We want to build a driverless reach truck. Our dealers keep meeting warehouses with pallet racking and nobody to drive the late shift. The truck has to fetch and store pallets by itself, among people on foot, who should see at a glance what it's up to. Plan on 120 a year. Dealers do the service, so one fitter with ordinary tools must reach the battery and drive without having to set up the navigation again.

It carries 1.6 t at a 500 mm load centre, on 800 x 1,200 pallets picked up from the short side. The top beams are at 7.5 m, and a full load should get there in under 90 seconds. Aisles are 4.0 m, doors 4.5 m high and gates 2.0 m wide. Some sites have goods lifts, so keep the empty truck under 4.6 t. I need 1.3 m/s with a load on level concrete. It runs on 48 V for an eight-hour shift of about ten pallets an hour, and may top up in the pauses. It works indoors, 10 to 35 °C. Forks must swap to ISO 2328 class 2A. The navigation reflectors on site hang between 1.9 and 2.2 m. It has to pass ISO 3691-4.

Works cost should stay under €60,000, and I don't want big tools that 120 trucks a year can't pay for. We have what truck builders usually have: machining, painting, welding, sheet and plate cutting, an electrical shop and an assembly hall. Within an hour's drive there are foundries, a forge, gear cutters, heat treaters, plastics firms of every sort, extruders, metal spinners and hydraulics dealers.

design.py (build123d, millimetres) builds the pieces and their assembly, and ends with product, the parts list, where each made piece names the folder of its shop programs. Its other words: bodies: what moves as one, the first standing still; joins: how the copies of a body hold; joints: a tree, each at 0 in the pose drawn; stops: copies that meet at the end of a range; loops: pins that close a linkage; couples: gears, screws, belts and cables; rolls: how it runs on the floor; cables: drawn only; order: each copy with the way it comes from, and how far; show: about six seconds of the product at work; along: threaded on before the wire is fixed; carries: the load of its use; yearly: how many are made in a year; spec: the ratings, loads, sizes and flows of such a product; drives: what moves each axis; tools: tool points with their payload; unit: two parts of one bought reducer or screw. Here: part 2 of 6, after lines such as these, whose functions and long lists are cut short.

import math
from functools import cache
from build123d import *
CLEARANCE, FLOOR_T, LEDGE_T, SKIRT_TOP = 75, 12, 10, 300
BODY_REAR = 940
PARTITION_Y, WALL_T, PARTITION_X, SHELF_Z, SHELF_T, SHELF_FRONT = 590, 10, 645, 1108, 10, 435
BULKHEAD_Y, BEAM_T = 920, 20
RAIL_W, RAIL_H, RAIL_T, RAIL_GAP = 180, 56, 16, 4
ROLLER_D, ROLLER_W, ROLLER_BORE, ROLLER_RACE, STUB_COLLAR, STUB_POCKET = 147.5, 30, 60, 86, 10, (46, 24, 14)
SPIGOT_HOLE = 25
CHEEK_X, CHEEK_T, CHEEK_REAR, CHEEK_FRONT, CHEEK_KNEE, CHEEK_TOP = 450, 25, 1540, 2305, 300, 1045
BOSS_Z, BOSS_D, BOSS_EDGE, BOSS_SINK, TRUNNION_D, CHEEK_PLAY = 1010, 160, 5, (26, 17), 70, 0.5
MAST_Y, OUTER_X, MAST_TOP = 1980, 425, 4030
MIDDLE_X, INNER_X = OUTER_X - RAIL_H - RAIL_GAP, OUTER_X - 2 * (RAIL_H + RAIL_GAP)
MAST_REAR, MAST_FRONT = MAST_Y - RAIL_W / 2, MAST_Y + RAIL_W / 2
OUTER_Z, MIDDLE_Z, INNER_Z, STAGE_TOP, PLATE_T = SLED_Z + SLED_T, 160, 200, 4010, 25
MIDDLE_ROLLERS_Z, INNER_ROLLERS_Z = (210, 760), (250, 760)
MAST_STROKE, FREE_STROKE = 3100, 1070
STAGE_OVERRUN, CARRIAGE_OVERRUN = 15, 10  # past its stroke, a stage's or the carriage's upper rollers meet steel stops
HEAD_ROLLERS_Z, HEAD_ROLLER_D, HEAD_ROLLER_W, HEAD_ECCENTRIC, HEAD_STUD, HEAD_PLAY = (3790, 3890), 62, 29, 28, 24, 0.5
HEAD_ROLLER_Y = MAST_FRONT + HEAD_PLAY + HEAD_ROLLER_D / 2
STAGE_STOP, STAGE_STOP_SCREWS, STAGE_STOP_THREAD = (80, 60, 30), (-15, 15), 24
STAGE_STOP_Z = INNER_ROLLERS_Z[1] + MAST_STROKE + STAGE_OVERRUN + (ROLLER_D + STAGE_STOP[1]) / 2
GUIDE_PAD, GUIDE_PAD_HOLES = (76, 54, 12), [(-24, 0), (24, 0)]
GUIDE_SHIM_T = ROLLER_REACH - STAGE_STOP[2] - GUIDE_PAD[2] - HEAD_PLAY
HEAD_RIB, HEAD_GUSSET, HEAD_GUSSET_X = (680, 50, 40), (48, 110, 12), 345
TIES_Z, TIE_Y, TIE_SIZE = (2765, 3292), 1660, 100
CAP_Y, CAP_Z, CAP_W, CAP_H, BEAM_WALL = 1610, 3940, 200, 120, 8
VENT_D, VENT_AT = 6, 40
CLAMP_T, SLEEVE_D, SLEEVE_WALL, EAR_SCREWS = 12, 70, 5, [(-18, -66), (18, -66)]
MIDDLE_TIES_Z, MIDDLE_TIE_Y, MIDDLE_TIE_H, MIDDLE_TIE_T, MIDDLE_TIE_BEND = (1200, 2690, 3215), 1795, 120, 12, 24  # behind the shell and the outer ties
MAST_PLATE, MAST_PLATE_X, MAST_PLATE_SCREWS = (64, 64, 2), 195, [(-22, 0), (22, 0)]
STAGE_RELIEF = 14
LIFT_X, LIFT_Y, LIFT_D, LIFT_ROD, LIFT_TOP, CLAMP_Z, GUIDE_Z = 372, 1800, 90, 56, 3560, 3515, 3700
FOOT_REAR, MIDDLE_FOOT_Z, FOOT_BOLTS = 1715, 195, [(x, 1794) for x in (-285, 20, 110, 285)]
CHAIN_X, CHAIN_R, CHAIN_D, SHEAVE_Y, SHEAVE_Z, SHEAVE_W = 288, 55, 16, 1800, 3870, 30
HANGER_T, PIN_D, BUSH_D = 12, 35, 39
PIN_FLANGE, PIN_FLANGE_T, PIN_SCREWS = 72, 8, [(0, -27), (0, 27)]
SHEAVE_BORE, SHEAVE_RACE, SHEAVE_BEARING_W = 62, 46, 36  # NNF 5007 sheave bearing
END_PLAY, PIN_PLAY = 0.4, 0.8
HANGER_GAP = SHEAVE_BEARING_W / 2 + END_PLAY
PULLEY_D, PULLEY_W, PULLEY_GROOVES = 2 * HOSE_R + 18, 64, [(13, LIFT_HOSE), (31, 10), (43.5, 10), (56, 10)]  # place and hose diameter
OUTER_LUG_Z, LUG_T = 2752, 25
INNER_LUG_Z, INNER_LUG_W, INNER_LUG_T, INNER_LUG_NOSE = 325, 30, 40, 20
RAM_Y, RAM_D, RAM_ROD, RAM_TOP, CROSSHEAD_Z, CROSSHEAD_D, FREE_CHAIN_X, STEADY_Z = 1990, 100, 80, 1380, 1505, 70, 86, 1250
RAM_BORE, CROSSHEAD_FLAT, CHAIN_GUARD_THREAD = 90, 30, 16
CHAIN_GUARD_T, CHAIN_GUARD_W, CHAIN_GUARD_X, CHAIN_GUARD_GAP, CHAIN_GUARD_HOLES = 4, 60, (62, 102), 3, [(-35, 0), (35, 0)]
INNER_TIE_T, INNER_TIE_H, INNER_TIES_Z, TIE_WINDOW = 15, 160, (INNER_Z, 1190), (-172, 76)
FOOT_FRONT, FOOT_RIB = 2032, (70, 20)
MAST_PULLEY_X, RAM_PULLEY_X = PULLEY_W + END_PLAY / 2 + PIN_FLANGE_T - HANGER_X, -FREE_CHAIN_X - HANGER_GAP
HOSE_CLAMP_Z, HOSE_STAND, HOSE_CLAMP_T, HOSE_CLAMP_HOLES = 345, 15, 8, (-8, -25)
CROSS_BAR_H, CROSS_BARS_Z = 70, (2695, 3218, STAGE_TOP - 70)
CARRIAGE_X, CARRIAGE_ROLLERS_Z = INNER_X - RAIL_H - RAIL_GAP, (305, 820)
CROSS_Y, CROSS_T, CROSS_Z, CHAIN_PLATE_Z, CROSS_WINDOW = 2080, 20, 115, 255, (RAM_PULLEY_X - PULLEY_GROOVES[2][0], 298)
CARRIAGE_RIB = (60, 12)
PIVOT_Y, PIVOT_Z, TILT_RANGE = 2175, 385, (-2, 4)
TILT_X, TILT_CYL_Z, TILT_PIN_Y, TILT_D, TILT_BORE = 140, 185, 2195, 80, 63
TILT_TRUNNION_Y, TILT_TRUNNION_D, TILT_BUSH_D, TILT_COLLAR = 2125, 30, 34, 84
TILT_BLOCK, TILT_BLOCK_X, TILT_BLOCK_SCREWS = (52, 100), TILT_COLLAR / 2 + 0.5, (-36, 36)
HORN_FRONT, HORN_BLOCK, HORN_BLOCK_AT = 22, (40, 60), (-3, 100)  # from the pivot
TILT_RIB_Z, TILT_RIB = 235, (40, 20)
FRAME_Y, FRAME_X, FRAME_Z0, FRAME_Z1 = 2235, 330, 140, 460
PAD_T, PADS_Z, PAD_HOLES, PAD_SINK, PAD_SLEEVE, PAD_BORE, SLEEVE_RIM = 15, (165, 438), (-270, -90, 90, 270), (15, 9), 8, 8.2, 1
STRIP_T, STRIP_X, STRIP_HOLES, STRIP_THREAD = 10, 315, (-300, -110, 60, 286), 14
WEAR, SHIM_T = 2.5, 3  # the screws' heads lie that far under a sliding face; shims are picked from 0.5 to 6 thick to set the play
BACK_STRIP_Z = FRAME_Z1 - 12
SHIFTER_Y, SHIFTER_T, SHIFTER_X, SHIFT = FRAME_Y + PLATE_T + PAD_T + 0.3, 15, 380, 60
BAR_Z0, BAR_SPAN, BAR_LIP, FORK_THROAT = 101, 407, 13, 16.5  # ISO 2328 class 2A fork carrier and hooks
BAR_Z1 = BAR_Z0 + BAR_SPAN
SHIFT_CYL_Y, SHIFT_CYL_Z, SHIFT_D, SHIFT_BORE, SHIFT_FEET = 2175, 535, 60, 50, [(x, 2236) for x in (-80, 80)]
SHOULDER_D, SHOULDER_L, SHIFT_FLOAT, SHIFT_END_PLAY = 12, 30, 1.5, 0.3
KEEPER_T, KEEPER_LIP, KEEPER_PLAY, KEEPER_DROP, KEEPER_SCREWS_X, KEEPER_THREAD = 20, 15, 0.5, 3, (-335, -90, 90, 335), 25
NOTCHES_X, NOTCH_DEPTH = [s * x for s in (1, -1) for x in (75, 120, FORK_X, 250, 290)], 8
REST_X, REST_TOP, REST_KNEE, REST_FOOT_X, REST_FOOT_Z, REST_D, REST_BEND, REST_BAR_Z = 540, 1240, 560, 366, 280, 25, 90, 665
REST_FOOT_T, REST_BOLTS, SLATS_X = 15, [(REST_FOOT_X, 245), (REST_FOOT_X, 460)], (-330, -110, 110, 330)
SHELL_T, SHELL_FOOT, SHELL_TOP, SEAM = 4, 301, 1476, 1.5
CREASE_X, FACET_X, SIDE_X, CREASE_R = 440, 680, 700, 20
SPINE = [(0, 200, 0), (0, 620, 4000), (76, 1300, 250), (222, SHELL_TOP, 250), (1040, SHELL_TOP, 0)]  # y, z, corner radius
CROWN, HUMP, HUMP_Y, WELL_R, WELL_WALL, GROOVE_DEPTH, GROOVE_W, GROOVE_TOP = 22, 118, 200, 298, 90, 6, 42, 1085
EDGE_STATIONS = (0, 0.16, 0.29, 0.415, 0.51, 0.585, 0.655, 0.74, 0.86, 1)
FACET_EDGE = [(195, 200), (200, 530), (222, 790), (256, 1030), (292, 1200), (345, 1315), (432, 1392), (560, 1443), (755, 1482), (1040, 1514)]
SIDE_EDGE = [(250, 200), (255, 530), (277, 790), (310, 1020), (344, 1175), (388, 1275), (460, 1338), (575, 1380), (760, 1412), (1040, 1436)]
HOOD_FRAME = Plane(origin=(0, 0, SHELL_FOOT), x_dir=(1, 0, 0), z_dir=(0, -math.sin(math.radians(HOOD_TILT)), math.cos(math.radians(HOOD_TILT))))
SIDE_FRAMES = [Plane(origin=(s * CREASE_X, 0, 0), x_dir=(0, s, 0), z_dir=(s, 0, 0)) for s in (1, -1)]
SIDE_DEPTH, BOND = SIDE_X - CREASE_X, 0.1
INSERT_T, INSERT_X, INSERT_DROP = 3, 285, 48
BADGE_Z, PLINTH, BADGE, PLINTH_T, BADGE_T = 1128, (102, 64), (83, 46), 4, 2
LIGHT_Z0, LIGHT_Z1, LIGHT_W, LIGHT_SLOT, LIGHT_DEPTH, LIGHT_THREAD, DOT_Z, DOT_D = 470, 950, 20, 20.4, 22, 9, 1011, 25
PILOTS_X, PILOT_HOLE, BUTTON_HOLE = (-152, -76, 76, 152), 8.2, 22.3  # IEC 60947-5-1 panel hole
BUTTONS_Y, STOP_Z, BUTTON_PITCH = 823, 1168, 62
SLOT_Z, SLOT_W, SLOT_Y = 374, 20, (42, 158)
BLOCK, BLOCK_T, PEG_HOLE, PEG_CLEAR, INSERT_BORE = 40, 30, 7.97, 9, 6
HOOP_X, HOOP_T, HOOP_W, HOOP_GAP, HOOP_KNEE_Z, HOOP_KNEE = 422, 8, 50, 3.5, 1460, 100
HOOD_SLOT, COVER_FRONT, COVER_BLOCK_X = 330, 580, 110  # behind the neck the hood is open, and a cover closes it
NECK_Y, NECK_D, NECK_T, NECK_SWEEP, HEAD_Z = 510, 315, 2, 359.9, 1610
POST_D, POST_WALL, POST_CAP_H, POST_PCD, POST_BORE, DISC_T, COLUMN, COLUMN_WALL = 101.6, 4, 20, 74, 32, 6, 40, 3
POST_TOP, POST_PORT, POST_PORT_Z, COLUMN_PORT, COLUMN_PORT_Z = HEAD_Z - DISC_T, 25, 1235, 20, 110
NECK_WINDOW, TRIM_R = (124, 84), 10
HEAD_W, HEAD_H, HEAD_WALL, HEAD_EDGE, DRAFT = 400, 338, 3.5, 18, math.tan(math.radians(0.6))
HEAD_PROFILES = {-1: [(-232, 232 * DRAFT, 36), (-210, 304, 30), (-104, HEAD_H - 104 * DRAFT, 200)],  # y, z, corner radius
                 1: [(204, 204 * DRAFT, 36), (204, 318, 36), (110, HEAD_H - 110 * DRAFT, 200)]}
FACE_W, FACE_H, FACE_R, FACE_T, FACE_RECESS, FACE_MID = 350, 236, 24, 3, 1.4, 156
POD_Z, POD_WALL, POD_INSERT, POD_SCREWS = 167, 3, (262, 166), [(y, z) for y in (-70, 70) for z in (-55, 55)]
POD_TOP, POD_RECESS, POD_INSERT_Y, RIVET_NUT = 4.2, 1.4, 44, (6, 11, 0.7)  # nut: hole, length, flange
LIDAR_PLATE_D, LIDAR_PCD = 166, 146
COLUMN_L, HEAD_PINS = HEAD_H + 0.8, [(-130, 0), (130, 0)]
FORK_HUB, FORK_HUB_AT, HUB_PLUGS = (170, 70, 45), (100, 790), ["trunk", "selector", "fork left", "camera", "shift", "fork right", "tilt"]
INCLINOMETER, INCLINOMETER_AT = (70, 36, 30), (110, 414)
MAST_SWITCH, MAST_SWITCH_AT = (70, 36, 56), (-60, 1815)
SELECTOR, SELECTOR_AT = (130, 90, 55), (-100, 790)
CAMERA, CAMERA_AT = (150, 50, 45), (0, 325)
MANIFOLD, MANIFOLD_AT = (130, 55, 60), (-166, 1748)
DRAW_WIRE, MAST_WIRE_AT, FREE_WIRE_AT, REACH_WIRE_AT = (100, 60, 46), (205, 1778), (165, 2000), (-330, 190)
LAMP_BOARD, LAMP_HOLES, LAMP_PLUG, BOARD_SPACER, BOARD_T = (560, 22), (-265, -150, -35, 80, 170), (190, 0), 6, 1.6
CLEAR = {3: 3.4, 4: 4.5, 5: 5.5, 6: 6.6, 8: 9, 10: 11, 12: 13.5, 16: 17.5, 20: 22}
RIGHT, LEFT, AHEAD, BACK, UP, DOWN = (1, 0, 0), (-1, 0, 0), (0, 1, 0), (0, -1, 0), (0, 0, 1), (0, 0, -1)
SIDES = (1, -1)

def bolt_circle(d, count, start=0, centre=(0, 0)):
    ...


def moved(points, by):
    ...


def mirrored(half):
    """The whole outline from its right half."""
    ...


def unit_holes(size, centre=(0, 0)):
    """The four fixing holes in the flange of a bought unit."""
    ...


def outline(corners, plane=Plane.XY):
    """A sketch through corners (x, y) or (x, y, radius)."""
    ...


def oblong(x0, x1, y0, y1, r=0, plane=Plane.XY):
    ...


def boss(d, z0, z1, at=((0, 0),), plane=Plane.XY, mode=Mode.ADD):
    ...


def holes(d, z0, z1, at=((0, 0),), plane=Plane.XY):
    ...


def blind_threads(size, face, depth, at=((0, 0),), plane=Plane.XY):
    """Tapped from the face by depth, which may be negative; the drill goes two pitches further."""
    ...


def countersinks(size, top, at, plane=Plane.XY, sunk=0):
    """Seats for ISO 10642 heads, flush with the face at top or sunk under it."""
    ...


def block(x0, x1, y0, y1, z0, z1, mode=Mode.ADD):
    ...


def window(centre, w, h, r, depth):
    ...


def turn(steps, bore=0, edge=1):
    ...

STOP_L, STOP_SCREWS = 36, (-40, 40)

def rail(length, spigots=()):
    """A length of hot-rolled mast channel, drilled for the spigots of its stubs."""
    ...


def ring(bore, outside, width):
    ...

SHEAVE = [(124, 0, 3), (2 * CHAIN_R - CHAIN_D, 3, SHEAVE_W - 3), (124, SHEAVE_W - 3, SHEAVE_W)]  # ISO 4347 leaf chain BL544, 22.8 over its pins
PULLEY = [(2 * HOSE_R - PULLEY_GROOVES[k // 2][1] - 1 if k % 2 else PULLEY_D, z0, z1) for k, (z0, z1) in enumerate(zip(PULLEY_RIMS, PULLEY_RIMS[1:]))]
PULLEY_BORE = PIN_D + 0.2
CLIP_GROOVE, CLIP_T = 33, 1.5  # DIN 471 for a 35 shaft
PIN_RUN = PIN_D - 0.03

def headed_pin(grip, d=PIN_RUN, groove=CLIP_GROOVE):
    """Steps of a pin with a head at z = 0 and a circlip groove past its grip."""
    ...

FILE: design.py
SHEAVE_GRIP = 2 * (HANGER_GAP + HANGER_T)
SHEAVE_PIN = [(PIN_FLANGE, -PIN_FLANGE_T, 0), (PIN_RUN, 0, SHEAVE_GRIP + 1)]
PULLEY_END = -PIN_FLANGE_T - PULLEY_W - END_PLAY
PULLEY_PIN = [(PIN_RUN, PULLEY_END - 6, PULLEY_END - 1.6), (CLIP_GROOVE, PULLEY_END - 1.6, PULLEY_END), (PIN_RUN, PULLEY_END, -PIN_FLANGE_T), *SHEAVE_PIN]
CROSSHEAD_HALF = FREE_CHAIN_X - HANGER_GAP
CROSSHEAD_ENDS = (-FREE_CHAIN_X - HANGER_GAP - PULLEY_W - END_PLAY, FREE_CHAIN_X + HANGER_GAP)
CROSSHEAD = [(PIN_RUN, CROSSHEAD_ENDS[0] - 6, CROSSHEAD_ENDS[0] - 1.6), (CLIP_GROOVE, CROSSHEAD_ENDS[0] - 1.6, CROSSHEAD_ENDS[0]), (PIN_RUN, CROSSHEAD_ENDS[0], -CROSSHEAD_HALF),
             (CROSSHEAD_D, -CROSSHEAD_HALF, CROSSHEAD_HALF),
             (PIN_RUN, CROSSHEAD_HALF, CROSSHEAD_ENDS[1]), (CLIP_GROOVE, CROSSHEAD_ENDS[1], CROSSHEAD_ENDS[1] + 1.6), (PIN_RUN, CROSSHEAD_ENDS[1] + 1.6, CROSSHEAD_ENDS[1] + 6)]
CROSSHEAD_SEAT, CROSSHEAD_SPOT = 24, 26


STAGE_STOP_HOLES = [(RAIL_T + STAGE_STOP[2] / 2, STAGE_STOP_Z + z) for z in STAGE_STOP_SCREWS]
CARRIAGE_STOP_Z = CARRIAGE_ROLLERS_Z[1] + 2 * FREE_STROKE + CARRIAGE_OVERRUN + (ROLLER_D + STOP_L) / 2


def guiding_rail(foot, top, spigots):
    """Both flanges are drilled for the stage stop's screws, so that one rail serves either side."""
    channel = rail(top - foot, [z - foot for z in spigots])
    with BuildPart() as part:
        add(channel)
        holes(CLEAR[12], -RAIL_W, RAIL_W, moved(STAGE_STOP_HOLES, (0, -foot)), Plane.YZ)
    return part.part


def make_outer_rail():
    return guiding_rail(OUTER_Z, MAST_TOP, [BOSS_Z])


def make_middle_rail():
    return guiding_rail(MIDDLE_Z, STAGE_TOP, MIDDLE_ROLLERS_Z)


def make_inner_rail():
    channel = rail(STAGE_TOP - INNER_Z, [z - INNER_Z for z in INNER_ROLLERS_Z])
    with BuildPart() as part:
        add(channel)
        holes(12, 0, -RAIL_T, [(x, CARRIAGE_STOP_Z - INNER_Z) for x in STOP_SCREWS], Plane.XZ)
    return part.part


def make_stage_stop():
    """Screwed into a rail's head once the next stage is in, so that its rollers can't come out"""
    w, h, t = STAGE_STOP
    with BuildPart() as part:
        block(-w / 2, w / 2, -h / 2, h / 2, 0, t)
        blind_threads(12, w / 2, -STAGE_STOP_THREAD, [(y, t / 2) for y in STAGE_STOP_SCREWS], Plane.YZ)
        blind_threads(5, t, -STRIP_THREAD, GUIDE_PAD_HOLES)
    return part.part


def make_guide_pad():
    w, h, t = GUIDE_PAD
    with BuildPart() as part:
        extrude(oblong(-w / 2, w / 2, -h / 2, h / 2, 5), t)
        holes(CLEAR[5], 0, t, GUIDE_PAD_HOLES)
        countersinks(5, t, GUIDE_PAD_HOLES, sunk=WEAR)
    return part.part


def make_guide_shim():
    w, h, _ = GUIDE_PAD
    with BuildPart() as part:
        extrude(oblong(-w / 2, w / 2, -h / 2, h / 2, 5), GUIDE_SHIM_T)
        holes(CLEAR[5], 0, GUIDE_SHIM_T, GUIDE_PAD_HOLES)
    return part.part


def make_head_bracket():
    """It stands on a rail's front flange, about the head roller's axis"""
    foot = MAST_FRONT - HEAD_ROLLER_Y
    with BuildPart() as part:
        extrude(outline([(foot, -45), (28, -28, 20), (28, 28, 20), (foot, 45)]), PLATE_T)
        holes(HEAD_ECCENTRIC, 0, PLATE_T)
    return part.part


def make_mast_foot():
    seats = [(s * LIFT_X, LIFT_Y) for s in SIDES]
    with BuildPart() as part:
        extrude(outline(mirrored([(330, FOOT_REAR, 15), (355, FOOT_REAR + 20, 15), (OUTER_X, FOOT_REAR + 20, 15), (OUTER_X, MAST_REAR)])), PLATE_T)
        holes(CLEAR[16], 0, PLATE_T, FOOT_BOLTS)
        holes(CLEAR[12], 0, PLATE_T, seats)
        countersinks(12, 0, [(x, -y) for x, y in seats], Plane.XY.rotated((180, 0, 0)))
        holes(5, 0, PLATE_T, [*unit_holes(MANIFOLD, MANIFOLD_AT), *unit_holes(DRAW_WIRE, MAST_WIRE_AT), *unit_holes(MAST_SWITCH, MAST_SWITCH_AT)])
    return part.part


def box_beam(w, h):
    with BuildPart() as part:
        with BuildSketch():
            RectangleRounded(w, h, 3 * BEAM_WALL)
            RectangleRounded(w - 2 * BEAM_WALL, h - 2 * BEAM_WALL, 2 * BEAM_WALL, mode=Mode.SUBTRACT)
        extrude(amount=2 * CHEEK_X)
        holes(VENT_D, 0, w, [(0, VENT_AT)], Plane.YZ)  # lets the air out in welding
    return part.part


TIE_CLAMP_HOLES = [CHEEK_X + MAST_PULLEY_X - u for u in HOSE_CLAMP_HOLES]


def make_tie_beam():
    beam = box_beam(TIE_SIZE, TIE_SIZE)
    with BuildPart() as part:
        add(beam)
        holes(6, 0, TIE_SIZE, [(0, z) for z in TIE_CLAMP_HOLES], Plane.YZ)  # for the hose clamp
    return part.part


def make_cap_beam():
    return box_beam(CAP_W, CAP_H)


def make_tie_cheek():
    with BuildPart() as part:
        extrude(outline([(-68, -64, 40), (315, -88, 40), (440, -66, 60), (427, 100, 60), (-68, 72, 56)]), PLATE_T)
    return part.part


def make_cap_cheek():
    with BuildPart() as part:
        extrude(outline([(-130, -78, 56), (380, -104, 60), (488, -72, 60), (476, 112, 70), (-20, 106, 120), (-130, 66, 60)]), PLATE_T)
    return part.part


def make_cheek_pad():
    with BuildPart() as part:
        extrude(oblong(-70, 70, -55, 55, 10), CHEEK_X - OUTER_X)
    return part.part


def make_cylinder_clamp():
    """An open saddle on the outer rail: the barrel's ear is screwed down on it, and the barrel comes out toward the mast's middle."""
    reach, toe, seat = MAST_REAR - LIFT_Y, OUTER_X - RAIL_H + 6 - LIFT_X, LIFT_D + 1
    with BuildPart() as part:
        extrude(outline([(-36, -88, 15), (88, -90, 20), (88, reach - 30), (OUTER_X - LIFT_X, reach), (toe, reach), (toe, 58), (-20, 58, 5), (-20, 0), (-36, 0)]), CLAMP_T)
        holes(seat, 0, CLAMP_T)
        block(-seat, 0, -seat / 2, seat / 2, 0, CLAMP_T, Mode.SUBTRACT)
        holes(12, 0, CLAMP_T, EAR_SCREWS)
    return part.part


def make_outer_lug():
    reach = SHEAVE_Y - CHAIN_R - TIE_Y - TIE_SIZE / 2
    with BuildPart() as part:
        extrude(outline([(-26, -reach), (26, -reach), (26, 26, 15), (-26, 26, 15)]), LUG_T)
        holes(CLEAR[16], 0, LUG_T)
    return part.part


def make_middle_foot():
    """It stands back from the inner mast; its tab pulls the wire of the mast's encoder."""
    toe, clear = MIDDLE_X - RAIL_H + 4, MAST_REAR - STAGE_RELIEF
    with BuildPart() as part:
        extrude(outline(mirrored([(295, 1815, 10), (325, 1862, 10), (MIDDLE_X - 6, 1862, 5), (MIDDLE_X - 6, MAST_REAR), (toe, MAST_REAR), (toe - STAGE_RELIEF, clear)])), PLATE_T)
        extrude(oblong(MAST_WIRE_AT[0] - 14, MAST_WIRE_AT[0] + 14, MAST_WIRE_AT[1] + 5, 1840, 10), PLATE_T)
    return part.part


MIDDLE_TIE_X = MIDDLE_X - RAIL_H + MIDDLE_TIE_T


def make_middle_tie():
    """It wraps round the chains' and hoses' inner falls, and passes between them and the lift cylinders."""
    t, r = MIDDLE_TIE_T, MIDDLE_TIE_BEND
    with BuildPart() as part:
        extrude(outline(mirrored([(MIDDLE_TIE_X, MIDDLE_TIE_Y, r + t), (MIDDLE_TIE_X, MAST_REAR), (MIDDLE_TIE_X - t, MAST_REAR), (MIDDLE_TIE_X - t, MIDDLE_TIE_Y + t, r)])), MIDDLE_TIE_H)
    return part.part


MAST_PLATE_AT = (MAST_PLATE_X, MAST_PLATE[1] / 2 + 6)


def make_plate_tie():
    """The middle tie that carries the mast's rating plate."""
    tie = make_middle_tie()
    with BuildPart() as part:
        add(tie)
        holes(4, -MIDDLE_TIE_Y, -MIDDLE_TIE_Y - MIDDLE_TIE_T, moved(MAST_PLATE_SCREWS, MAST_PLATE_AT), Plane.XZ)
    return part.part


def make_mast_plate():
    w, h, t = MAST_PLATE
    with BuildPart() as part:
        extrude(oblong(-w / 2, w / 2, -h / 2, h / 2, 4), t)
        holes(CLEAR[4], 0, t, MAST_PLATE_SCREWS)
    return part.part


def make_middle_head():
    """The inner mast's chain lugs pass through its notches when the mast is put together."""
    toe, clear = MIDDLE_X - RAIL_H + 4, MAST_REAR - STAGE_RELIEF
    with BuildPart() as part:
        extrude(outline(mirrored([(LIFT_X + 50, 1738, 20), (LIFT_X + 50, clear, 10), (MIDDLE_X - 6, clear), (MIDDLE_X - 6, MAST_REAR), (toe, MAST_REAR), (toe, clear)])), PLATE_T)
        holes(CLEAR[16], 0, PLATE_T, [(s * LIFT_X, LIFT_Y) for s in SIDES])
        for s in SIDES:
            window((s * CHAIN_X, clear), 2 * HANGER_GAP, 94, 5, PLATE_T)
    return part.part


def make_head_rib():
    """On top of the middle head, it carries the sheaves' load out to the rods"""
    long, wide, high = HEAD_RIB
    with BuildPart() as part:
        block(-long / 2, long / 2, -wide / 2, wide / 2, 0, high)
    return part.part


def make_head_gusset():
    """Under the middle head, in line with the rail's web"""
    out, down, t = HEAD_GUSSET
    with BuildPart() as part:
        extrude(outline([(0, 0), (-out, 0), (-out, -15), (-10, -down), (0, -down)]), t)
    return part.part


def make_hanger():
    with BuildPart() as part:
        extrude(outline([(-40, -38, 36), (40, -38, 36), (48, STAGE_TOP - PLATE_T - SHEAVE_Z), (-48, STAGE_TOP - PLATE_T - SHEAVE_Z)]), HANGER_T)
        holes(PIN_D, 0, HANGER_T)
        holes(6, 0, HANGER_T, PIN_SCREWS)
    return part.part


def make_rod_sleeve():
    return ring(SLEEVE_D - 2 * SLEEVE_WALL, SLEEVE_D, STAGE_TOP - PLATE_T - GUIDE_Z)


def make_rod_guide():
    with BuildPart() as part:
        extrude(outline([(-48, -60, 30), (73, -74, 15), (73, 55, 20), (-48, 55, 30)]), CLAMP_T)
        holes(LIFT_ROD + 1, 0, CLAMP_T)
    return part.part


def make_inner_foot():
    with BuildPart() as part:
        extrude(outline(mirrored([(INNER_X - 8, MAST_REAR + 4, 5), (INNER_X - 8, FOOT_FRONT, 5)])), PLATE_T)
        holes(CLEAR[16], 0, PLATE_T, [(0, RAM_Y)])
        holes(5, 0, PLATE_T, unit_holes(DRAW_WIRE, FREE_WIRE_AT))
    return part.part


def make_foot_rib():
    """It carries the free-lift barrel's thrust out to the rails."""
    with BuildPart() as part:
        block(16 - INNER_X, INNER_X - 16, -FOOT_RIB[0], 0, 0, FOOT_RIB[1])
    return part.part


def make_upper_tie():
    with BuildPart() as part:
        block(RAIL_H - INNER_X, INNER_X - RAIL_H, 0, INNER_TIE_H, 0, INNER_TIE_T)
    return part.part


def make_inner_tie():
    """The hoses cross to the carriage's side through its window."""
    with BuildPart() as part:
        block(RAIL_H - INNER_X, INNER_X - RAIL_H, 0, INNER_TIE_H, 0, INNER_TIE_T)
        window(TIE_WINDOW, 124, 92, 20, INNER_TIE_T)
        holes(6, 0, INNER_TIE_T, [(x - u, HOSE_CLAMP_Z - INNER_Z) for x in (MAST_PULLEY_X, RAM_PULLEY_X) for u in HOSE_CLAMP_HOLES])
    return part.part


def make_cross_bar():
    with BuildPart() as part:
        block(RAIL_H - INNER_X, INNER_X - RAIL_H, 0, CROSS_BAR_H, 0, INNER_TIE_T)
    return part.part


def make_inner_lug():
    """The inner mast hangs on two of these: narrow, to pass between the hangers, and so on edge."""
    reach = MAST_REAR - SHEAVE_Y - CHAIN_R
    with BuildPart() as part:
        block(-INNER_LUG_NOSE, reach, -INNER_LUG_W / 2, INNER_LUG_W / 2, 0, INNER_LUG_T)
        holes(CLEAR[16], 0, INNER_LUG_T)
    return part.part


def make_ram_steady():
    """It holds the free-lift barrel upright and anchors its chains."""
    rear = MAST_REAR + INNER_TIE_T - RAM_Y
    with BuildPart() as part:
        extrude(outline(mirrored([(108, rear), (108, -30, 10), (64, -22), (64, 66, 60)])), LUG_T)
        holes(RAM_D + 1, 0, LUG_T)
        holes(CLEAR[16], 0, LUG_T, [(s * FREE_CHAIN_X, -CHAIN_R) for s in SIDES])
    return part.part


def make_sheave():
    with BuildPart() as part:
        turn(SHEAVE, SHEAVE_BORE, 0.5)
    return part.part


def make_hose_pulley():
    with BuildPart() as part:
        turn(PULLEY, PULLEY_BORE, 0.3)
    return part.part


def flanged_pin(steps):
    """Two screws through its flange keep it in, and keep it from turning."""
    with BuildPart() as part:
        turn(steps)
        holes(CLEAR[6], -PIN_FLANGE_T, 0, PIN_SCREWS)
        countersinks(6, PIN_FLANGE_T, PIN_SCREWS, Plane.XY.rotated((180, 0, 0)))
    return part.part


def make_sheave_pin():
    return flanged_pin(SHEAVE_PIN)


def make_pulley_pin():
    return flanged_pin(PULLEY_PIN)


def make_crosshead():
    with BuildPart() as part:
        turn(CROSSHEAD)
        holes(CLEAR[16], -CROSSHEAD_D, CROSSHEAD_D, plane=Plane.XZ)
        holes(CROSSHEAD_SPOT, -CROSSHEAD_SEAT, -CROSSHEAD_D, plane=Plane.XZ)
        block(-CROSSHEAD_D, CROSSHEAD_D, CROSSHEAD_FLAT, CROSSHEAD_D, -CROSSHEAD_HALF, CROSSHEAD_HALF, Mode.SUBTRACT)
        blind_threads(8, -CROSSHEAD_FLAT, CHAIN_GUARD_THREAD, [(y, x) for x, y in CHAIN_GUARD_HOLES], Plane.XZ)
    return part.part


CHAIN_GUARD_Z, CHAIN_GUARD_HOLE = SHEAVE[0][0] / 2 + CHAIN_GUARD_GAP, CROSSHEAD_SPOT + 2


def make_chain_guard():
    """Its wings lie close over the flanges of the free lift's sheaves, so that a slack chain can't ride off."""
    t, (riser, tip), low, high = CHAIN_GUARD_T, CHAIN_GUARD_X, CROSSHEAD_FLAT, CHAIN_GUARD_Z
    section = mirrored([(riser, low, 2 * t), (riser, high, t), (tip, high), (tip, high + t), (riser - t, high + t, 2 * t), (riser - t, low + t, t)])
    with BuildPart() as part:
        extrude(outline(section, Plane.XZ), CHAIN_GUARD_W / 2, both=True)
        holes(CHAIN_GUARD_HOLE, low, low + t)
        holes(CLEAR[8], low, low + t, CHAIN_GUARD_HOLES)
    return part.part


# ================================================================ Fork carriage
EAR_X, PIVOT_LUG_X = CARRIAGE_X + 1, CARRIAGE_X - 2 * PLATE_T - 1
PIVOT_PIN, CLEVIS_GRIP = [(PIN_FLANGE, -PIN_FLANGE_T, 0), (PIN_RUN, 0, EAR_X + PLATE_T - PIVOT_LUG_X + 1)], 82
SHIFT_ROD_X, KEEPER_REAR, KEEPER_TOP = PIVOT_LUG_X - SHIFT_END_PLAY, FRAME_Y - KEEPER_PLAY - KEEPER_LIP, FRAME_Z0 - KEEPER_DROP
KEEPER_FRONT, KEEPER_SCREWS = SHIFTER_Y - SHIM_T, [(x, KEEPER_TOP - KEEPER_T / 2) for x in KEEPER_SCREWS_X]
TILT_BLOCKS_X = [TILT_X - TILT_BLOCK_X - PLATE_T, TILT_X + TILT_BLOCK_X]
TILT_SCREWS = [(s * (x + PLATE_T / 2), TILT_CYL_Z + z) for x in TILT_BLOCKS_X for s in SIDES for z in TILT_BLOCK_SCREWS]
CLEVIS_PIN, PIVOT_BOSS, BOSS_PILOT = headed_pin(CLEVIS_GRIP), [(55, 0, PLATE_T)], BUSH_D - 0.8
HOOK_Z, HOOK_LIP = FRAME_Z1 + STRIP_T, (30, 20)
HOOK_REAR = FRAME_Y - SHIM_T - STRIP_T - END_PLAY - HOOK_LIP[1]


def make_carriage_side():
    front, toe = CROSS_Y + CROSS_T + 15, CROSS_Y + CROSS_T + CARRIAGE_RIB[0] + 5
    with BuildPart() as part:
        extrude(outline([(1930, 225, 20), (FOOT_FRONT + 10, 225, 15), (FOOT_FRONT + 10, CROSS_Z, 15), (toe, CROSS_Z, 5), (toe, 280), (PIVOT_Y + 42, PIVOT_Z - 50, 30), (PIVOT_Y + 42, PIVOT_Z + 42, 36), (front, PIVOT_Z + 60, 20), (front, 890, 15), (1930, 890, 20)]), PLATE_T)
        holes(PIVOT_BOSS[0][0] + 0.2, 0, PLATE_T, [(PIVOT_Y, PIVOT_Z)])
        holes(SPIGOT_HOLE, 0, PLATE_T, [(MAST_Y, z) for z in CARRIAGE_ROLLERS_Z])
    return part.part


def make_pivot_boss():
    """Welded flush into the carriage's side, and then bored for the bush."""
    with BuildPart() as part:
        turn(PIVOT_BOSS, BOSS_PILOT)
        holes(BUSH_D, 0, PLATE_T)
    return part.part


def make_carriage_low_plate():
    half = CARRIAGE_X - PLATE_T
    with BuildPart() as part:
        block(-half, half, CROSS_Z, 420, 0, CROSS_T)
        holes(TILT_D + 6, 0, CROSS_T, mirrored([(TILT_X, TILT_CYL_Z)]))
        holes(10, 0, CROSS_T, TILT_SCREWS)
        window(CROSS_WINDOW, 52, 28, 12, CROSS_T)
        holes(6, 0, CROSS_T, [(RAM_PULLEY_X - u, HOSE_CLAMP_Z) for u in HOSE_CLAMP_HOLES])
        holes(5, 0, CROSS_T, unit_holes(CAMERA, CAMERA_AT))
    return part.part


def make_carriage_rib():
    """Along the low plate's foot, it carries the tilt cylinders' thrust out to the sides."""
    half, (deep, thick) = CARRIAGE_X - PLATE_T, CARRIAGE_RIB
    with BuildPart() as part:
        block(-half, half, 0, deep, 0, thick)
    return part.part


def make_carriage_top_plate():
    half = CARRIAGE_X - PLATE_T
    with BuildPart() as part:
        block(-half, half, 720, 870, 0, CROSS_T)
        holes(5, 0, CROSS_T, [*unit_holes(SELECTOR, SELECTOR_AT), *unit_holes(FORK_HUB, FORK_HUB_AT)])
    return part.part


def make_chain_plate():
    half = CARRIAGE_X - PLATE_T
    with BuildPart() as part:
        extrude(outline(mirrored([(68, 2062, 40), (68, 2010), (half, 2010), (half, CROSS_Y)])), LUG_T)
        holes(CLEAR[16], 0, LUG_T, [(s * FREE_CHAIN_X, RAM_Y + CHAIN_R) for s in SIDES])
    return part.part


def make_tilt_plate():
    with BuildPart() as part:
        extrude(oblong(-FRAME_X, FRAME_X, FRAME_Z0, FRAME_Z1, 5), PLATE_T)
        window((0, 325), 360, 130, 25, PLATE_T)
        holes(6, 0, PLATE_T, [(x, z) for x in PAD_HOLES for z in PADS_Z])
        holes(5, 0, PLATE_T, [*((-x, BACK_STRIP_Z) for x in STRIP_HOLES), *unit_holes(INCLINOMETER, INCLINOMETER_AT)])
        blind_threads(5, -FRAME_Z1, STRIP_THREAD, [(x, PLATE_T / 2) for x in STRIP_HOLES], Plane.XZ)
    return part.part


def make_tilt_rib():
    """It carries the cylinders' thrust out to the forks."""
    with BuildPart() as part:
        block(15 - FRAME_X, FRAME_X - 15, -TILT_RIB[0], 0, 0, TILT_RIB[1])
    return part.part


def make_tilt_ear():
    """Its horn backs the pivot lug's, through the horn block."""
    front, top = FRAME_Y - PIVOT_Y, HORN_BLOCK_AT[1] + HORN_BLOCK[1] / 2 + 7
    with BuildPart() as part:
        extrude(outline([(front, -130), (front, 40), (HORN_FRONT, 44, 8), (HORN_FRONT, top, 8), (-30, top, 10), (-46, -30, 40)]), PLATE_T)
        holes(PIN_D, 0, PLATE_T)
        holes(6, 0, PLATE_T, PIN_SCREWS)
    return part.part


def make_pivot_lug():
    """With the tilt ear it makes a fork round the carriage's side, so that the pin is in double shear.
    An end of the side-shift rod pushes on its horn, and floats there, so that the strips and not the rod guide the carrier."""
    front, horn = FRAME_Y - PIVOT_Y, SHIFT_CYL_Z - PIVOT_Z
    with BuildPart() as part:
        extrude(outline([(front, -90), (front, 40), (HORN_FRONT, 44, 8), (HORN_FRONT, horn + 24, 18), (-28, horn + 24, 18), (-44, -36, 36)]), PLATE_T)
        holes(PIN_D, 0, PLATE_T)
        holes(SHOULDER_D + 2 * SHIFT_FLOAT, 0, PLATE_T, [(SHIFT_CYL_Y - PIVOT_Y, horn)])
    return part.part


def make_horn_block():
    """It joins the two horns over the carriage's side, so that they take the side shift's thrust as one frame."""
    wide, high = HORN_BLOCK
    with BuildPart() as part:
        block(0, EAR_X - PIVOT_LUG_X - PLATE_T, -wide / 2, wide / 2, -high / 2, high / 2)
    return part.part


def make_tilt_lug():
    front = FRAME_Y - TILT_PIN_Y
    with BuildPart() as part:
        extrude(outline([(front, -26), (front, TILT_RIB_Z - TILT_CYL_Z), (-38, 42, 30), (-38, -38, 30), (12, -38, 10), (21, -26, 10)]), CROSS_T)
        holes(PIN_D, 0, CROSS_T)
    return part.part


TILT_BLOCK_FOOT = CROSS_Y + CROSS_T - TILT_TRUNNION_Y


def make_trunnion_block():
    """A pair of these lets a tilt cylinder swing with its pin, so that its rod bears no side load."""
    deep, long = TILT_BLOCK
    with BuildPart() as part:
        extrude(oblong(TILT_BLOCK_FOOT, TILT_BLOCK_FOOT + deep, -long / 2, long / 2, 3), PLATE_T)
        holes(TILT_BUSH_D, 0, PLATE_T)
        holes(CLEAR[10], TILT_BLOCK_FOOT, TILT_BLOCK_FOOT + deep, [(y, PLATE_T / 2) for y in TILT_BLOCK_SCREWS], Plane.YZ)
    return part.part


def make_pivot_pin():
    return flanged_pin(PIVOT_PIN)


def make_clevis_pin():
    with BuildPart() as part:
        turn(CLEVIS_PIN)
    return part.part

def make_slide_pad():
    at = [(x, 0) for x in PAD_HOLES]
    with BuildPart() as part:
        extrude(oblong(-300, 300, -18, 18, 5), PAD_T)
        holes(PAD_BORE, 0, PAD_T, at)
        holes(PAD_SINK[0], PAD_T - PAD_SINK[1], PAD_T, at)
    return part.part


STRIP_POINTS, STRIP_HALF = [(x, 0) for x in STRIP_HOLES], PLATE_T / 2 - 1


def make_slide_strip():
    with BuildPart() as part:
        extrude(oblong(-STRIP_X, STRIP_X, -STRIP_HALF, STRIP_HALF, 3), STRIP_T)
        holes(CLEAR[5], 0, STRIP_T, STRIP_POINTS)
        countersinks(5, STRIP_T, STRIP_POINTS, sunk=WEAR)
    return part.part


def make_strip_shim():
    """Behind the back strip, it sets the play of the upper hook."""
    with BuildPart() as part:
        extrude(oblong(-STRIP_X, STRIP_X, -STRIP_HALF, STRIP_HALF, 3), SHIM_T)
        holes(CLEAR[5], 0, SHIM_T, STRIP_POINTS)
    return part.part


def make_fork_carrier():
    with BuildPart() as part:
        extrude(oblong(-SHIFTER_X, SHIFTER_X, BAR_Z0, BAR_Z1, 5), SHIFTER_T)
        window((0, 320), 400, 170, 25, SHIFTER_T)
        for x in NOTCHES_X:
            window((x, BAR_Z1), 16, 2 * NOTCH_DEPTH, 2, SHIFTER_T)
        holes(10, 0, SHIFTER_T, mirrored(REST_BOLTS))
        holes(CLEAR[10], 0, SHIFTER_T, KEEPER_SCREWS)
        countersinks(10, 0, [(x, -y) for x, y in KEEPER_SCREWS], Plane.XY.rotated((180, 0, 0)))
    return part.part


def make_hook_bar():
    with BuildPart() as part:
        block(-SHIFTER_X + 15, SHIFTER_X - 15, HOOK_REAR, SHIFTER_Y, 0, PLATE_T)
        holes(16, 0, PLATE_T, SHIFT_FEET)
    return part.part


def make_hook_lip():
    with BuildPart() as part:
        block(-SHIFTER_X + 15, SHIFTER_X - 15, 0, HOOK_LIP[0], 0, HOOK_LIP[1])
    return part.part


def make_keeper_bar():
    """Screwed on over shims, once the carrier hangs on the tilt plate."""
    with BuildPart() as part:
        block(-SHIFTER_X + 15, SHIFTER_X - 15, KEEPER_REAR, KEEPER_FRONT, 0, KEEPER_T)
        blind_threads(10, -KEEPER_FRONT, KEEPER_THREAD, [(x, KEEPER_T / 2) for x in KEEPER_SCREWS_X], Plane.XZ)
    return part.part


def make_keeper_shim():
    with BuildPart() as part:
        extrude(oblong(-25, 25, -KEEPER_T / 2, KEEPER_T / 2, 2), SHIM_T)
        holes(CLEAR[10], 0, SHIM_T)
    return part.part


def make_keeper_lip():
    """The lower hook: it holds the carrier's foot when the forks' tips are pushed up."""
    with BuildPart() as part:
        block(-SHIFTER_X + 15, SHIFTER_X - 15, 0, KEEPER_LIP, 0, KEEPER_LIP)
    return part.part


REST_PATH = mirrored([(REST_FOOT_X, REST_FOOT_Z), (REST_FOOT_X, REST_KNEE - REST_X + REST_FOOT_X), (REST_X, REST_KNEE), (REST_X, REST_TOP)])
REST_WALL = 3


def make_backrest():
    with BuildPart() as part:
        with BuildLine() as path:
            FilletPolyline(REST_PATH, radius=REST_BEND)
        with BuildSketch(Plane(origin=REST_PATH[0], z_dir=AHEAD)):
            Circle(REST_D / 2)
            Circle(REST_D / 2 - REST_WALL, mode=Mode.SUBTRACT)
        sweep(path=path.wire())
    return part.part


def make_backrest_foot():
    """It also keeps the fork from sliding off the carrier."""
    with BuildPart() as part:
        extrude(oblong(2 * REST_FOOT_X - SHIFTER_X, SHIFTER_X, REST_BOLTS[0][1] - 20, REST_BOLTS[1][1] + 20, 8), REST_FOOT_T)
        holes(CLEAR[10], 0, REST_FOOT_T, REST_BOLTS)
    return part.part


def make_backrest_bar():
    with BuildPart() as part:
        block(REST_D / 2 - REST_X, REST_X - REST_D / 2, -10, 10, 0, 10)
    return part.part


def make_backrest_slat():
    with BuildPart() as part:
        block(0, REST_TOP - REST_D / 2 - REST_BAR_Z - 10, -15, 15, 0, 6)
    return part.part


# ================================================================ Shell
def ease(u):
    u = min(max(u, 0), 1)
    return u ** 3 * (10 - 15 * u + 6 * u * u)


@cache
def spine():
    """The hood's middle line, from under the foot to behind the rear edge."""
    with BuildLine(Plane.YZ) as line:
        FilletPolyline([p[:2] for p in SPINE], radius=[p[2] for p in SPINE[1:-1]])
    return line.wire()


@cache
def on_spine(u):
    return spine() @ u, spine() % u


def hood_point(x, u):
    """The outer face: crowned toward the creases, humped round the neck's well, grooved for the light strip."""
    p, way = on_spine(u)
    crown = CROWN * ease((p.Z - SHELL_FOOT - 60) / 700) * way.Z ** 2 * (max(abs(x) - WELL_R, 0) / (CREASE_X - WELL_R)) ** 2
    groove = GROOVE_DEPTH * ease(1 - abs(x) / GROOVE_W) * ease((GROOVE_TOP - p.Z) / 60)
    back = min(max((p.Y - HUMP_Y) / (BODY_REAR - HUMP_Y), 0), 1)
    rise = HUMP * (1 - (1 - back) ** 2.6) * ease(4 * back) * ease((math.hypot(x, max(p.Y - NECK_Y, 0)) - WELL_R) / WELL_WALL)
    return Vector(x, p.Y + crown + groove, p.Z + rise)


def smooth(points):
    return Edge.make_spline(points, parameters=list(range(len(points))))


@cache
def hood_body(inset):
    """All that lies under the hood's outer face, or under a face inset from it, in the frame of its forming tool."""
    def point(x, u):
        across, along = hood_point(x + 0.5, u) - hood_point(x - 0.5, u), hood_point(x, min(u + 0.0003, 1)) - hood_point(x, max(u - 0.0003, 0))
        return HOOD_FRAME.to_local_coords(hood_point(x, u) - across.cross(along).normalized() * inset)

    stations = [k / 140 for k in range(141)]
    face = Shell.make_loft([Wire([smooth([point(x, u) for u in stations])]) for x in range(-462, 463, 14)]).faces()[0]
    return Solid.extrude(face, Vector(0, 0, -800))


def on_front(z, out=0):
    """A plane on the flat of the hood's front at height z, its normal outward."""
    (y0, z0, _), (y1, z1, _) = SPINE[1:3]
    return Plane(origin=(0, y0 + (y1 - y0) * (z - z0) / (z1 - z0), z), x_dir=RIGHT, z_dir=(0, z0 - z1, y1 - y0)).offset(out)


SPINE_TURNS = [math.degrees(math.atan2(c[0] - b[0], c[1] - b[1]) - math.atan2(b[0] - a[0], b[1] - a[1])) for a, b, c in zip(SPINE, SPINE[1:], SPINE[2:])]
SPINE_TANGENTS = [p[2] * math.tan(math.radians(turn_by / 2)) for p, turn_by in zip(SPINE[1:], SPINE_TURNS)]
BROW_WAY = Vector(0, SPINE[3][0] - SPINE[2][0], SPINE[3][1] - SPINE[2][1])
BROW_FLAT = BROW_WAY.length - SPINE_TANGENTS[1] - SPINE_TANGENTS[2]
BROW = Plane(origin=Vector(0, *SPINE[2][:2]) + BROW_WAY.normalized() * (SPINE_TANGENTS[1] + BROW_FLAT / 2), x_dir=RIGHT, z_dir=(0, -BROW_WAY.Z, BROW_WAY.Y))
NECK_WINDOW_Y = HOOD_FRAME.to_local_coords(Vector(0, NECK_Y, SHELL_TOP - SHELL_T / 2)).Y
HOOD_SLOT_Y = (NECK_WINDOW_Y + NECK_WINDOW[1] / 2 - TRIM_R, HOOD_FRAME.to_local_coords(Vector(0, BODY_REAR, SHELL_TOP + HUMP)).Y + 2 * TRIM_R)
LIGHT_SLOT_Y = [HOOD_FRAME.to_local_coords(on_front(z, -GROOVE_DEPTH).origin).Y + past for z, past in ((LIGHT_Z0, -10), (LIGHT_Z1, 13))]


def make_hood():
    """It slides off to the front, past the neck, and leaves the head and lidar standing."""
    outer, inner = hood_body(0), hood_body(SHELL_T)
    brow, front = HOOD_FRAME.location.inverse() * BROW.location, HOOD_FRAME.location.inverse() * on_front(DOT_Z).location
    with BuildPart() as part:
        add(outer)
        block(SEAM - CREASE_X, CREASE_X - SEAM, -200, 2000, 0, 700, Mode.INTERSECT)
        add(inner, mode=Mode.SUBTRACT)
        window((0, NECK_WINDOW_Y), *NECK_WINDOW, TRIM_R, 700)
        window((0, sum(HOOD_SLOT_Y) / 2), HOOD_SLOT, HOOD_SLOT_Y[1] - HOOD_SLOT_Y[0], TRIM_R, 700)
        window((0, sum(LIGHT_SLOT_Y) / 2), LIGHT_SLOT, LIGHT_SLOT_Y[1] - LIGHT_SLOT_Y[0], TRIM_R, 700)
        holes(DOT_D, -20, 5, plane=Plane(front))
        holes(BUTTON_HOLE, -10, 5, plane=Plane(brow))
        holes(PILOT_HOLE, -10, 5, [(x, 0) for x in PILOTS_X], Plane(brow))
    return part.part


def make_hood_cover():
    """It stays on the bulkhead, behind the neck; the top insert laps over its front"""
    outer, inner = (hood_body(inset).moved(HOOD_FRAME.location) for inset in (0, SHELL_T))
    with BuildPart() as part:
        add(outer)
        block(SEAM - HOOD_SLOT / 2, HOOD_SLOT / 2 - SEAM, COVER_FRONT, BODY_REAR, SHELL_TOP - 20, SHELL_TOP + HUMP + 20, Mode.INTERSECT)
        add(inner, mode=Mode.SUBTRACT)
    return part.part


@cache
def side_body(inset):
    """The right side shell as a solid, in the frame of its forming tool: a wide facet, a narrow one and the flat flank."""
    edges = [Edge.make_spline([Vector(x, *p) for p in rows], parameters=list(EDGE_STATIONS)) for x, rows in ((FACET_X, FACET_EDGE), (SIDE_X, SIDE_EDGE))]
    at = lambda u: [hood_point(CREASE_X, u), *(e.position_at(u, PositionMode.PARAMETER) for e in edges)]
    curves = [[], [], []]
    for k in range(61):
        a, b, c = at(k / 60)
        ways = [q - p for p, q in zip(at(max(k / 60 - 0.001, 0)), at(min(k / 60 + 0.001, 1)))]
        wide, narrow = [(b - a).cross(w).normalized() for w in ways[:2]], [(c - b).cross(w).normalized() for w in ways[1:]]
        mitre = lambda m, n: (m + n) * (inset / (1 + m.dot(n)))
        start = a - wide[0] * inset
        end = b - mitre(wide[1], narrow[0])
        curves[0].append(start + (end - start) * ((CREASE_X - 14 - start.X) / (end.X - start.X)))
        curves[1].append(end)
        curves[2].append(c - mitre(narrow[1], Vector(RIGHT)))
    closed = lambda pts: Wire([smooth(pts), *Wire.make_polygon([pts[-1], (1100, 150, pts[-1].Z), pts[0]], close=False).edges()])
    body = Solid.make_loft([closed([SIDE_FRAMES[0].to_local_coords(p) for p in points]) for points in curves], ruled=True)
    creases = [e for e in body.edges() if e.length > 1600 and e.center().Z > FACET_X - CREASE_X - 20]
    return body.fillet(CREASE_R - inset, creases)


BUTTONS = [(BUTTONS_Y, STOP_Z + k * BUTTON_PITCH) for k in (-2, -1, 1, 2)]  # the top one resets the stop circuit
LEFT_HOLES = [(BUTTONS_Y, STOP_Z), BUTTONS[-1]]  # a stop button and the pendant's socket


def side_shell(buttons):
    outer, inner = side_body(0), side_body(SHELL_T)
    with BuildPart() as part:
        add(outer)
        block(-100, BODY_REAR, SHELL_FOOT, 1700, 0, SIDE_DEPTH + 10, Mode.INTERSECT)
        add(inner, mode=Mode.SUBTRACT)
        with BuildSketch() as slot:
            with Locations((sum(SLOT_Y) / 2, SLOT_Z)):
                SlotCenterToCenter(SLOT_Y[1] - SLOT_Y[0], SLOT_W)
        extrude(slot.sketch, SIDE_DEPTH, mode=Mode.SUBTRACT)
        holes(BUTTON_HOLE, SIDE_DEPTH - 10, SIDE_DEPTH + 5, buttons)
    return part.part


def make_side_shell_right():
    return side_shell([(BUTTONS_Y, STOP_Z), *BUTTONS])


def make_side_shell_left():
    right = side_shell(LEFT_HOLES)
    with BuildPart() as part:
        add(right)
        mirror(about=Plane.YZ, mode=Mode.REPLACE)
    return part.part


INSERT_CORNER_Z = 1205
INSERT_RADIUS = SPINE[2][2] + BOND
INSERT_BIB = (Vector(0, *SPINE[2][:2]) - on_front(BADGE_Z).origin).length - SPINE_TANGENTS[1]  # from the badge's middle to the first bend
INSERT_DECK = SPINE[3][0] + SPINE_TANGENTS[2]  # y where the top flat begins
INSERT_HOLE = POST_D + 8


def insert_bib(plane=Plane.XY):
    """The front flat, about the badge's middle: a smile, scalloped round the badge."""
    corner = INSERT_CORNER_Z - BADGE_Z
    with BuildSketch(plane) as sketch:
        with BuildLine():
            ThreePointArc((-INSERT_X, corner), (0, corner - INSERT_DROP), (INSERT_X, corner))
            Polyline((INSERT_X, corner), (INSERT_X, INSERT_BIB), (-INSERT_X, INSERT_BIB), (-INSERT_X, corner))
        make_face()
        Ellipse(PLINTH[0] + 1, PLINTH[1] + 1, mode=Mode.SUBTRACT)
    return sketch.sketch


def insert_deck(plane=Plane.XY):
    """The top flat, about the neck's axis; it is open to the rear, for the post."""
    with BuildSketch(plane) as sketch:
        with BuildLine():
            ThreePointArc((-INSERT_X, 0), (0, INSERT_X), (INSERT_X, 0))
            Polyline((INSERT_X, 0), (INSERT_X, INSERT_DECK - NECK_Y), (-INSERT_X, INSERT_DECK - NECK_Y), (-INSERT_X, 0))
        make_face()
        Circle(INSERT_HOLE / 2, mode=Mode.SUBTRACT)
        Rectangle(INSERT_HOLE, INSERT_X, align=(Align.CENTER, Align.MIN), mode=Mode.SUBTRACT)
    return sketch.sketch


def make_top_insert():
    front, brow, top = on_front(BADGE_Z, BOND), BROW.offset(BOND), Plane(origin=(0, NECK_Y, SHELL_TOP + BOND))
    strip = lambda plane, y: oblong(-INSERT_X, INSERT_X, 0, INSERT_T, 0, Plane(origin=plane.from_local_coords((0, y, 0)), x_dir=RIGHT, z_dir=-plane.y_dir))
    with BuildPart() as part:
        extrude(insert_bib(front), INSERT_T, dir=front.z_dir)
        revolve(strip(front, INSERT_BIB), Axis(front.from_local_coords((0, INSERT_BIB, -INSERT_RADIUS)), LEFT), SPINE_TURNS[1])
        extrude(oblong(-INSERT_X, INSERT_X, -BROW_FLAT / 2, BROW_FLAT / 2, 0, brow), INSERT_T)
        revolve(strip(brow, BROW_FLAT / 2), Axis(brow.from_local_coords((0, BROW_FLAT / 2, -INSERT_RADIUS)), LEFT), SPINE_TURNS[2])
        extrude(insert_deck(top), INSERT_T, dir=UP)
        holes(BUTTON_HOLE, -2, 6, plane=brow)
        holes(PILOT_HOLE, -2, 6, [(x, 0) for x in PILOTS_X], brow)
    return part.part


def oval(size, thickness):
    with BuildPart() as part:
        with BuildSketch():
            Ellipse(*size)
        extrude(amount=thickness)
    return part.part


def make_badge_plinth():
    return oval(PLINTH, PLINTH_T)


def make_badge():
    return oval(BADGE, BADGE_T)


def groove_floor(z):
    """y of the groove's floor at height z."""
    radius, start = SPINE[1][2], SPINE[1][1] - SPINE_TANGENTS[0]
    end = start + radius * math.sin(math.radians(SPINE_TURNS[0]))
    return GROOVE_DEPTH + (radius - math.sqrt(radius ** 2 - (z - start) ** 2) if z < end else on_front(z).origin.Y)


LIGHT_FRONT = [(groove_floor(z) - 3, z) for z in (LIGHT_Z0, (LIGHT_Z0 + LIGHT_Z1) / 2, LIGHT_Z1)]
LIGHT_REAR = [(y + LIGHT_DEPTH, z) for y, z in LIGHT_FRONT[::2]]
LIGHT_WAY = Vector(0, LIGHT_REAR[1][0] - LIGHT_REAR[0][0], LIGHT_Z1 - LIGHT_Z0).normalized()
LIGHT_BACK = Plane(origin=Vector(0, *LIGHT_REAR[0]) + LIGHT_WAY * (LAMP_BOARD[0] / 2), x_dir=LIGHT_WAY, z_dir=(0, -LIGHT_WAY.Z, LIGHT_WAY.Y))
LIGHT_PLACE = Plane.YZ.offset(-LIGHT_W / 2).location


def make_light_strip():
    with BuildPart() as part:
        with BuildSketch():
            with BuildLine():
                ThreePointArc(*LIGHT_FRONT)
                Polyline(LIGHT_FRONT[2], LIGHT_REAR[1], LIGHT_REAR[0], LIGHT_FRONT[0])
            make_face()
        extrude(amount=LIGHT_W, dir=UP)
        blind_threads(3, 0, LIGHT_THREAD, [(x, 0) for x in LAMP_HOLES], Plane(LIGHT_PLACE.inverse() * LIGHT_BACK.location))
    return part.part


DOT = [(DOT_D - 0.2, 0, 10), (34, 10, 14)]


def make_light_dot():
    with BuildPart() as part:
        turn(DOT, 0, 0.5)
    return part.part


def make_hoop():
    """It backs an edge of the hood, from the ledge to its knee on the bulkhead"""
    def rim(inset):
        at = lambda u: hood_point(HOOP_X + HOOP_T, u)
        normal = lambda u: Vector(RIGHT).cross(at(u + 0.001) - at(u - 0.001)).normalized()
        return [tuple(at(u) - normal(u) * inset)[1:] for u in (0.02 + 0.04 * k for k in range(25))]

    outer, inner = rim(SHELL_T + HOOP_GAP), rim(SHELL_T + HOOP_GAP + HOOP_W)
    with BuildPart() as part:
        with BuildSketch():
            with BuildLine():
                for points in (outer, inner):
                    for k in range(0, len(points) - 2, 2):
                        a, b, c = (Vector(p) for p in points[k:k + 3])
                        if (b - a).get_angle(c - b) > 0.3:
                            ThreePointArc(a, b, c)
                        else:
                            Line(a, c)
                Line(outer[0], inner[0])
                Line(outer[-1], inner[-1])
            make_face()
        extrude(amount=HOOP_T, dir=UP)
        block(-100, BULKHEAD_Y, SKIRT_TOP, 2000, 0, HOOP_T, Mode.INTERSECT)
        extrude(outline([(BULKHEAD_Y, HOOP_KNEE_Z), (BULKHEAD_Y, HOOP_KNEE_Z + HOOP_KNEE), (BULKHEAD_Y - HOOP_KNEE, HOOP_KNEE_Z + HOOP_KNEE), (BULKHEAD_Y - 15, HOOP_KNEE_Z)]), HOOP_T, dir=UP)
    return part.part


def make_screw_block():
    """Bonded inside a panel in place; its brass insert takes a screw from the bulkhead"""
    with BuildPart() as part:
        block(-BLOCK / 2, BLOCK / 2, -BLOCK / 2, BLOCK / 2, 0, BLOCK_T)
        holes(INSERT_BORE, 0, BLOCK_T)
    return part.part


def make_peg_block():
    """Bonded inside a panel's foot; a side shell's drops over a peg in the ledge, and the hood's are screwed down"""
    with BuildPart() as part:
        block(-BLOCK / 2, BLOCK / 2, -BLOCK_T / 2, BLOCK_T / 2, 0, BLOCK)
        holes(PEG_CLEAR, 0, BLOCK)
    return part.part


# ================================================================ Neck and head
POST_CAP = [(POST_D - 2 * POST_WALL - 0.6, -6, 0), (POST_D, 0, POST_CAP_H)]
POST_L = POST_TOP - POST_CAP_H - SHELF_Z - SHELF_T
NECK_Z = SHELL_TOP + BOND + INSERT_T + 1.5
CHIN, FOREHEAD = (Vector(0, *p[:2]) for p in HEAD_PROFILES[-1][:2])
FACE_WAY = (FOREHEAD - CHIN).normalized()
FACE = Plane(origin=CHIN + FACE_WAY * FACE_MID, x_dir=RIGHT, z_dir=(0, -FACE_WAY.Z, FACE_WAY.Y))
DISPLAY, DISPLAY_Y, DISPLAY_Z = (330, 150, 22), -199, 158
HEAD_PLACE = Pos(0, NECK_Y, HEAD_Z)
NECK_DOWELS, DOWEL_HOLE = bolt_circle(POST_PCD, 2, 45), 8  # they give the lidar its pose back when the neck has been off


def make_neck_post():
    with BuildPart() as part:
        boss(POST_D, 0, POST_L)
        holes(POST_D - 2 * POST_WALL, 0, POST_L)
        holes(POST_PORT, 0, -POST_D, [(0, POST_PORT_Z - SHELF_Z - SHELF_T)], Plane.YZ)
    return part.part


def make_post_cap():
    with BuildPart() as part:
        turn(POST_CAP, POST_BORE, 0.5)
        holes(8, POST_CAP[0][1], POST_CAP_H, bolt_circle(POST_PCD, 4))
        holes(PEG_HOLE, POST_CAP[0][1], POST_CAP_H, NECK_DOWELS)
    return part.part


def make_neck_drum():
    with BuildPart() as part:
        revolve(oblong(NECK_D / 2 - NECK_T, NECK_D / 2, 0, POST_TOP - NECK_Z, 0, Plane.XZ), Axis.Z, NECK_SWEEP)
    return part.part


def make_neck_disc():
    with BuildPart() as part:
        boss(NECK_D, 0, DISC_T)
        holes(POST_BORE, 0, DISC_T)
        holes(CLEAR[8], 0, DISC_T, bolt_circle(POST_PCD, 4))
        holes(PEG_HOLE, 0, DISC_T, HEAD_PINS)
        holes(DOWEL_HOLE, 0, DISC_T, NECK_DOWELS)
    return part.part


def make_head_column():
    with BuildPart() as part:
        with BuildSketch():
            RectangleRounded(COLUMN, COLUMN, COLUMN_WALL + 2)
            RectangleRounded(COLUMN - 2 * COLUMN_WALL, COLUMN - 2 * COLUMN_WALL, 2, mode=Mode.SUBTRACT)
        extrude(amount=COLUMN_L)
        holes(COLUMN_PORT, 0, COLUMN, [(0, COLUMN_PORT_Z)], Plane.XZ)
    return part.part


def make_lidar_plate():
    with BuildPart() as part:
        boss(LIDAR_PLATE_D, 0, DISC_T)
        holes(30, 0, DISC_T)
        holes(14, 0, DISC_T, bolt_circle(POST_PCD, 4))  # the key reaches the neck's screws through these
        holes(5, 0, DISC_T, bolt_circle(LIDAR_PCD, 4, 45))
    return part.part


@cache
def head_body(side, inset):
    """The front (-1) or rear (1) half as a solid with draft, running on a little past its parting at y = 0."""
    past, far = -side * 20, side * 300
    profile = outline([(past, -20 * DRAFT), *HEAD_PROFILES[side], (past, HEAD_H + 20 * DRAFT)]).face()
    profile = Face(profile.wire().offset_2d(-inset)) if inset else profile
    plan = outline([(0, past / 2), *[(HEAD_W / 2 - inset - side * y * DRAFT, y) for y in (past / 2, far)], (0, far)]).face()
    body = Solid.extrude(Plane.YZ.offset(-HEAD_W) * profile, Vector(2 * HEAD_W, 0, 0)) & Solid.extrude(Pos(0, 0, -10) * plan, Vector(0, 0, 400))
    right = body.solid().fillet(HEAD_EDGE - inset, [e for e in body.edges() if e.center().X > HEAD_W / 3 and abs(e.center().Y - past / 2) > 1])
    return (right + right.mirror(Plane.YZ)).solid()


def head_notches(side):
    """The roof closes round the column, and the floor round the neck's screws and the two pins that clock the head."""
    notches = [(0, COLUMN / 2 + 0.5, 0.5, HEAD_H - 8), (0, POST_PCD / 2 + 12, 6, -4), *((x, 4.4, 0.2, -4) for x, _ in HEAD_PINS)]
    return [extrude(outline(moved(mirrored([(half + flare, -side * 5), (half, side * half)]), (x, 0)), Plane.XY.offset(z)), 12, dir=UP) for x, half, flare, z in notches]


POD_NUTS = [(y, z + POD_Z) for y, z in POD_SCREWS]


def head_half(side):
    outer, inner, notches = head_body(side, 0), head_body(side, HEAD_WALL), head_notches(side)
    with BuildPart() as part:
        add(outer)
        add([inner, *notches], mode=Mode.SUBTRACT)
        block(-HEAD_W, HEAD_W, 0, side * 300, -10, 400, Mode.INTERSECT)
    return part.part


def with_nut_holes(moulding, side):
    with BuildPart() as part:
        add(moulding)
        holes(RIVET_NUT[0], -HEAD_W, HEAD_W, [p for p in POD_NUTS if p[0] * side > 0], Plane.YZ)
    return part.part
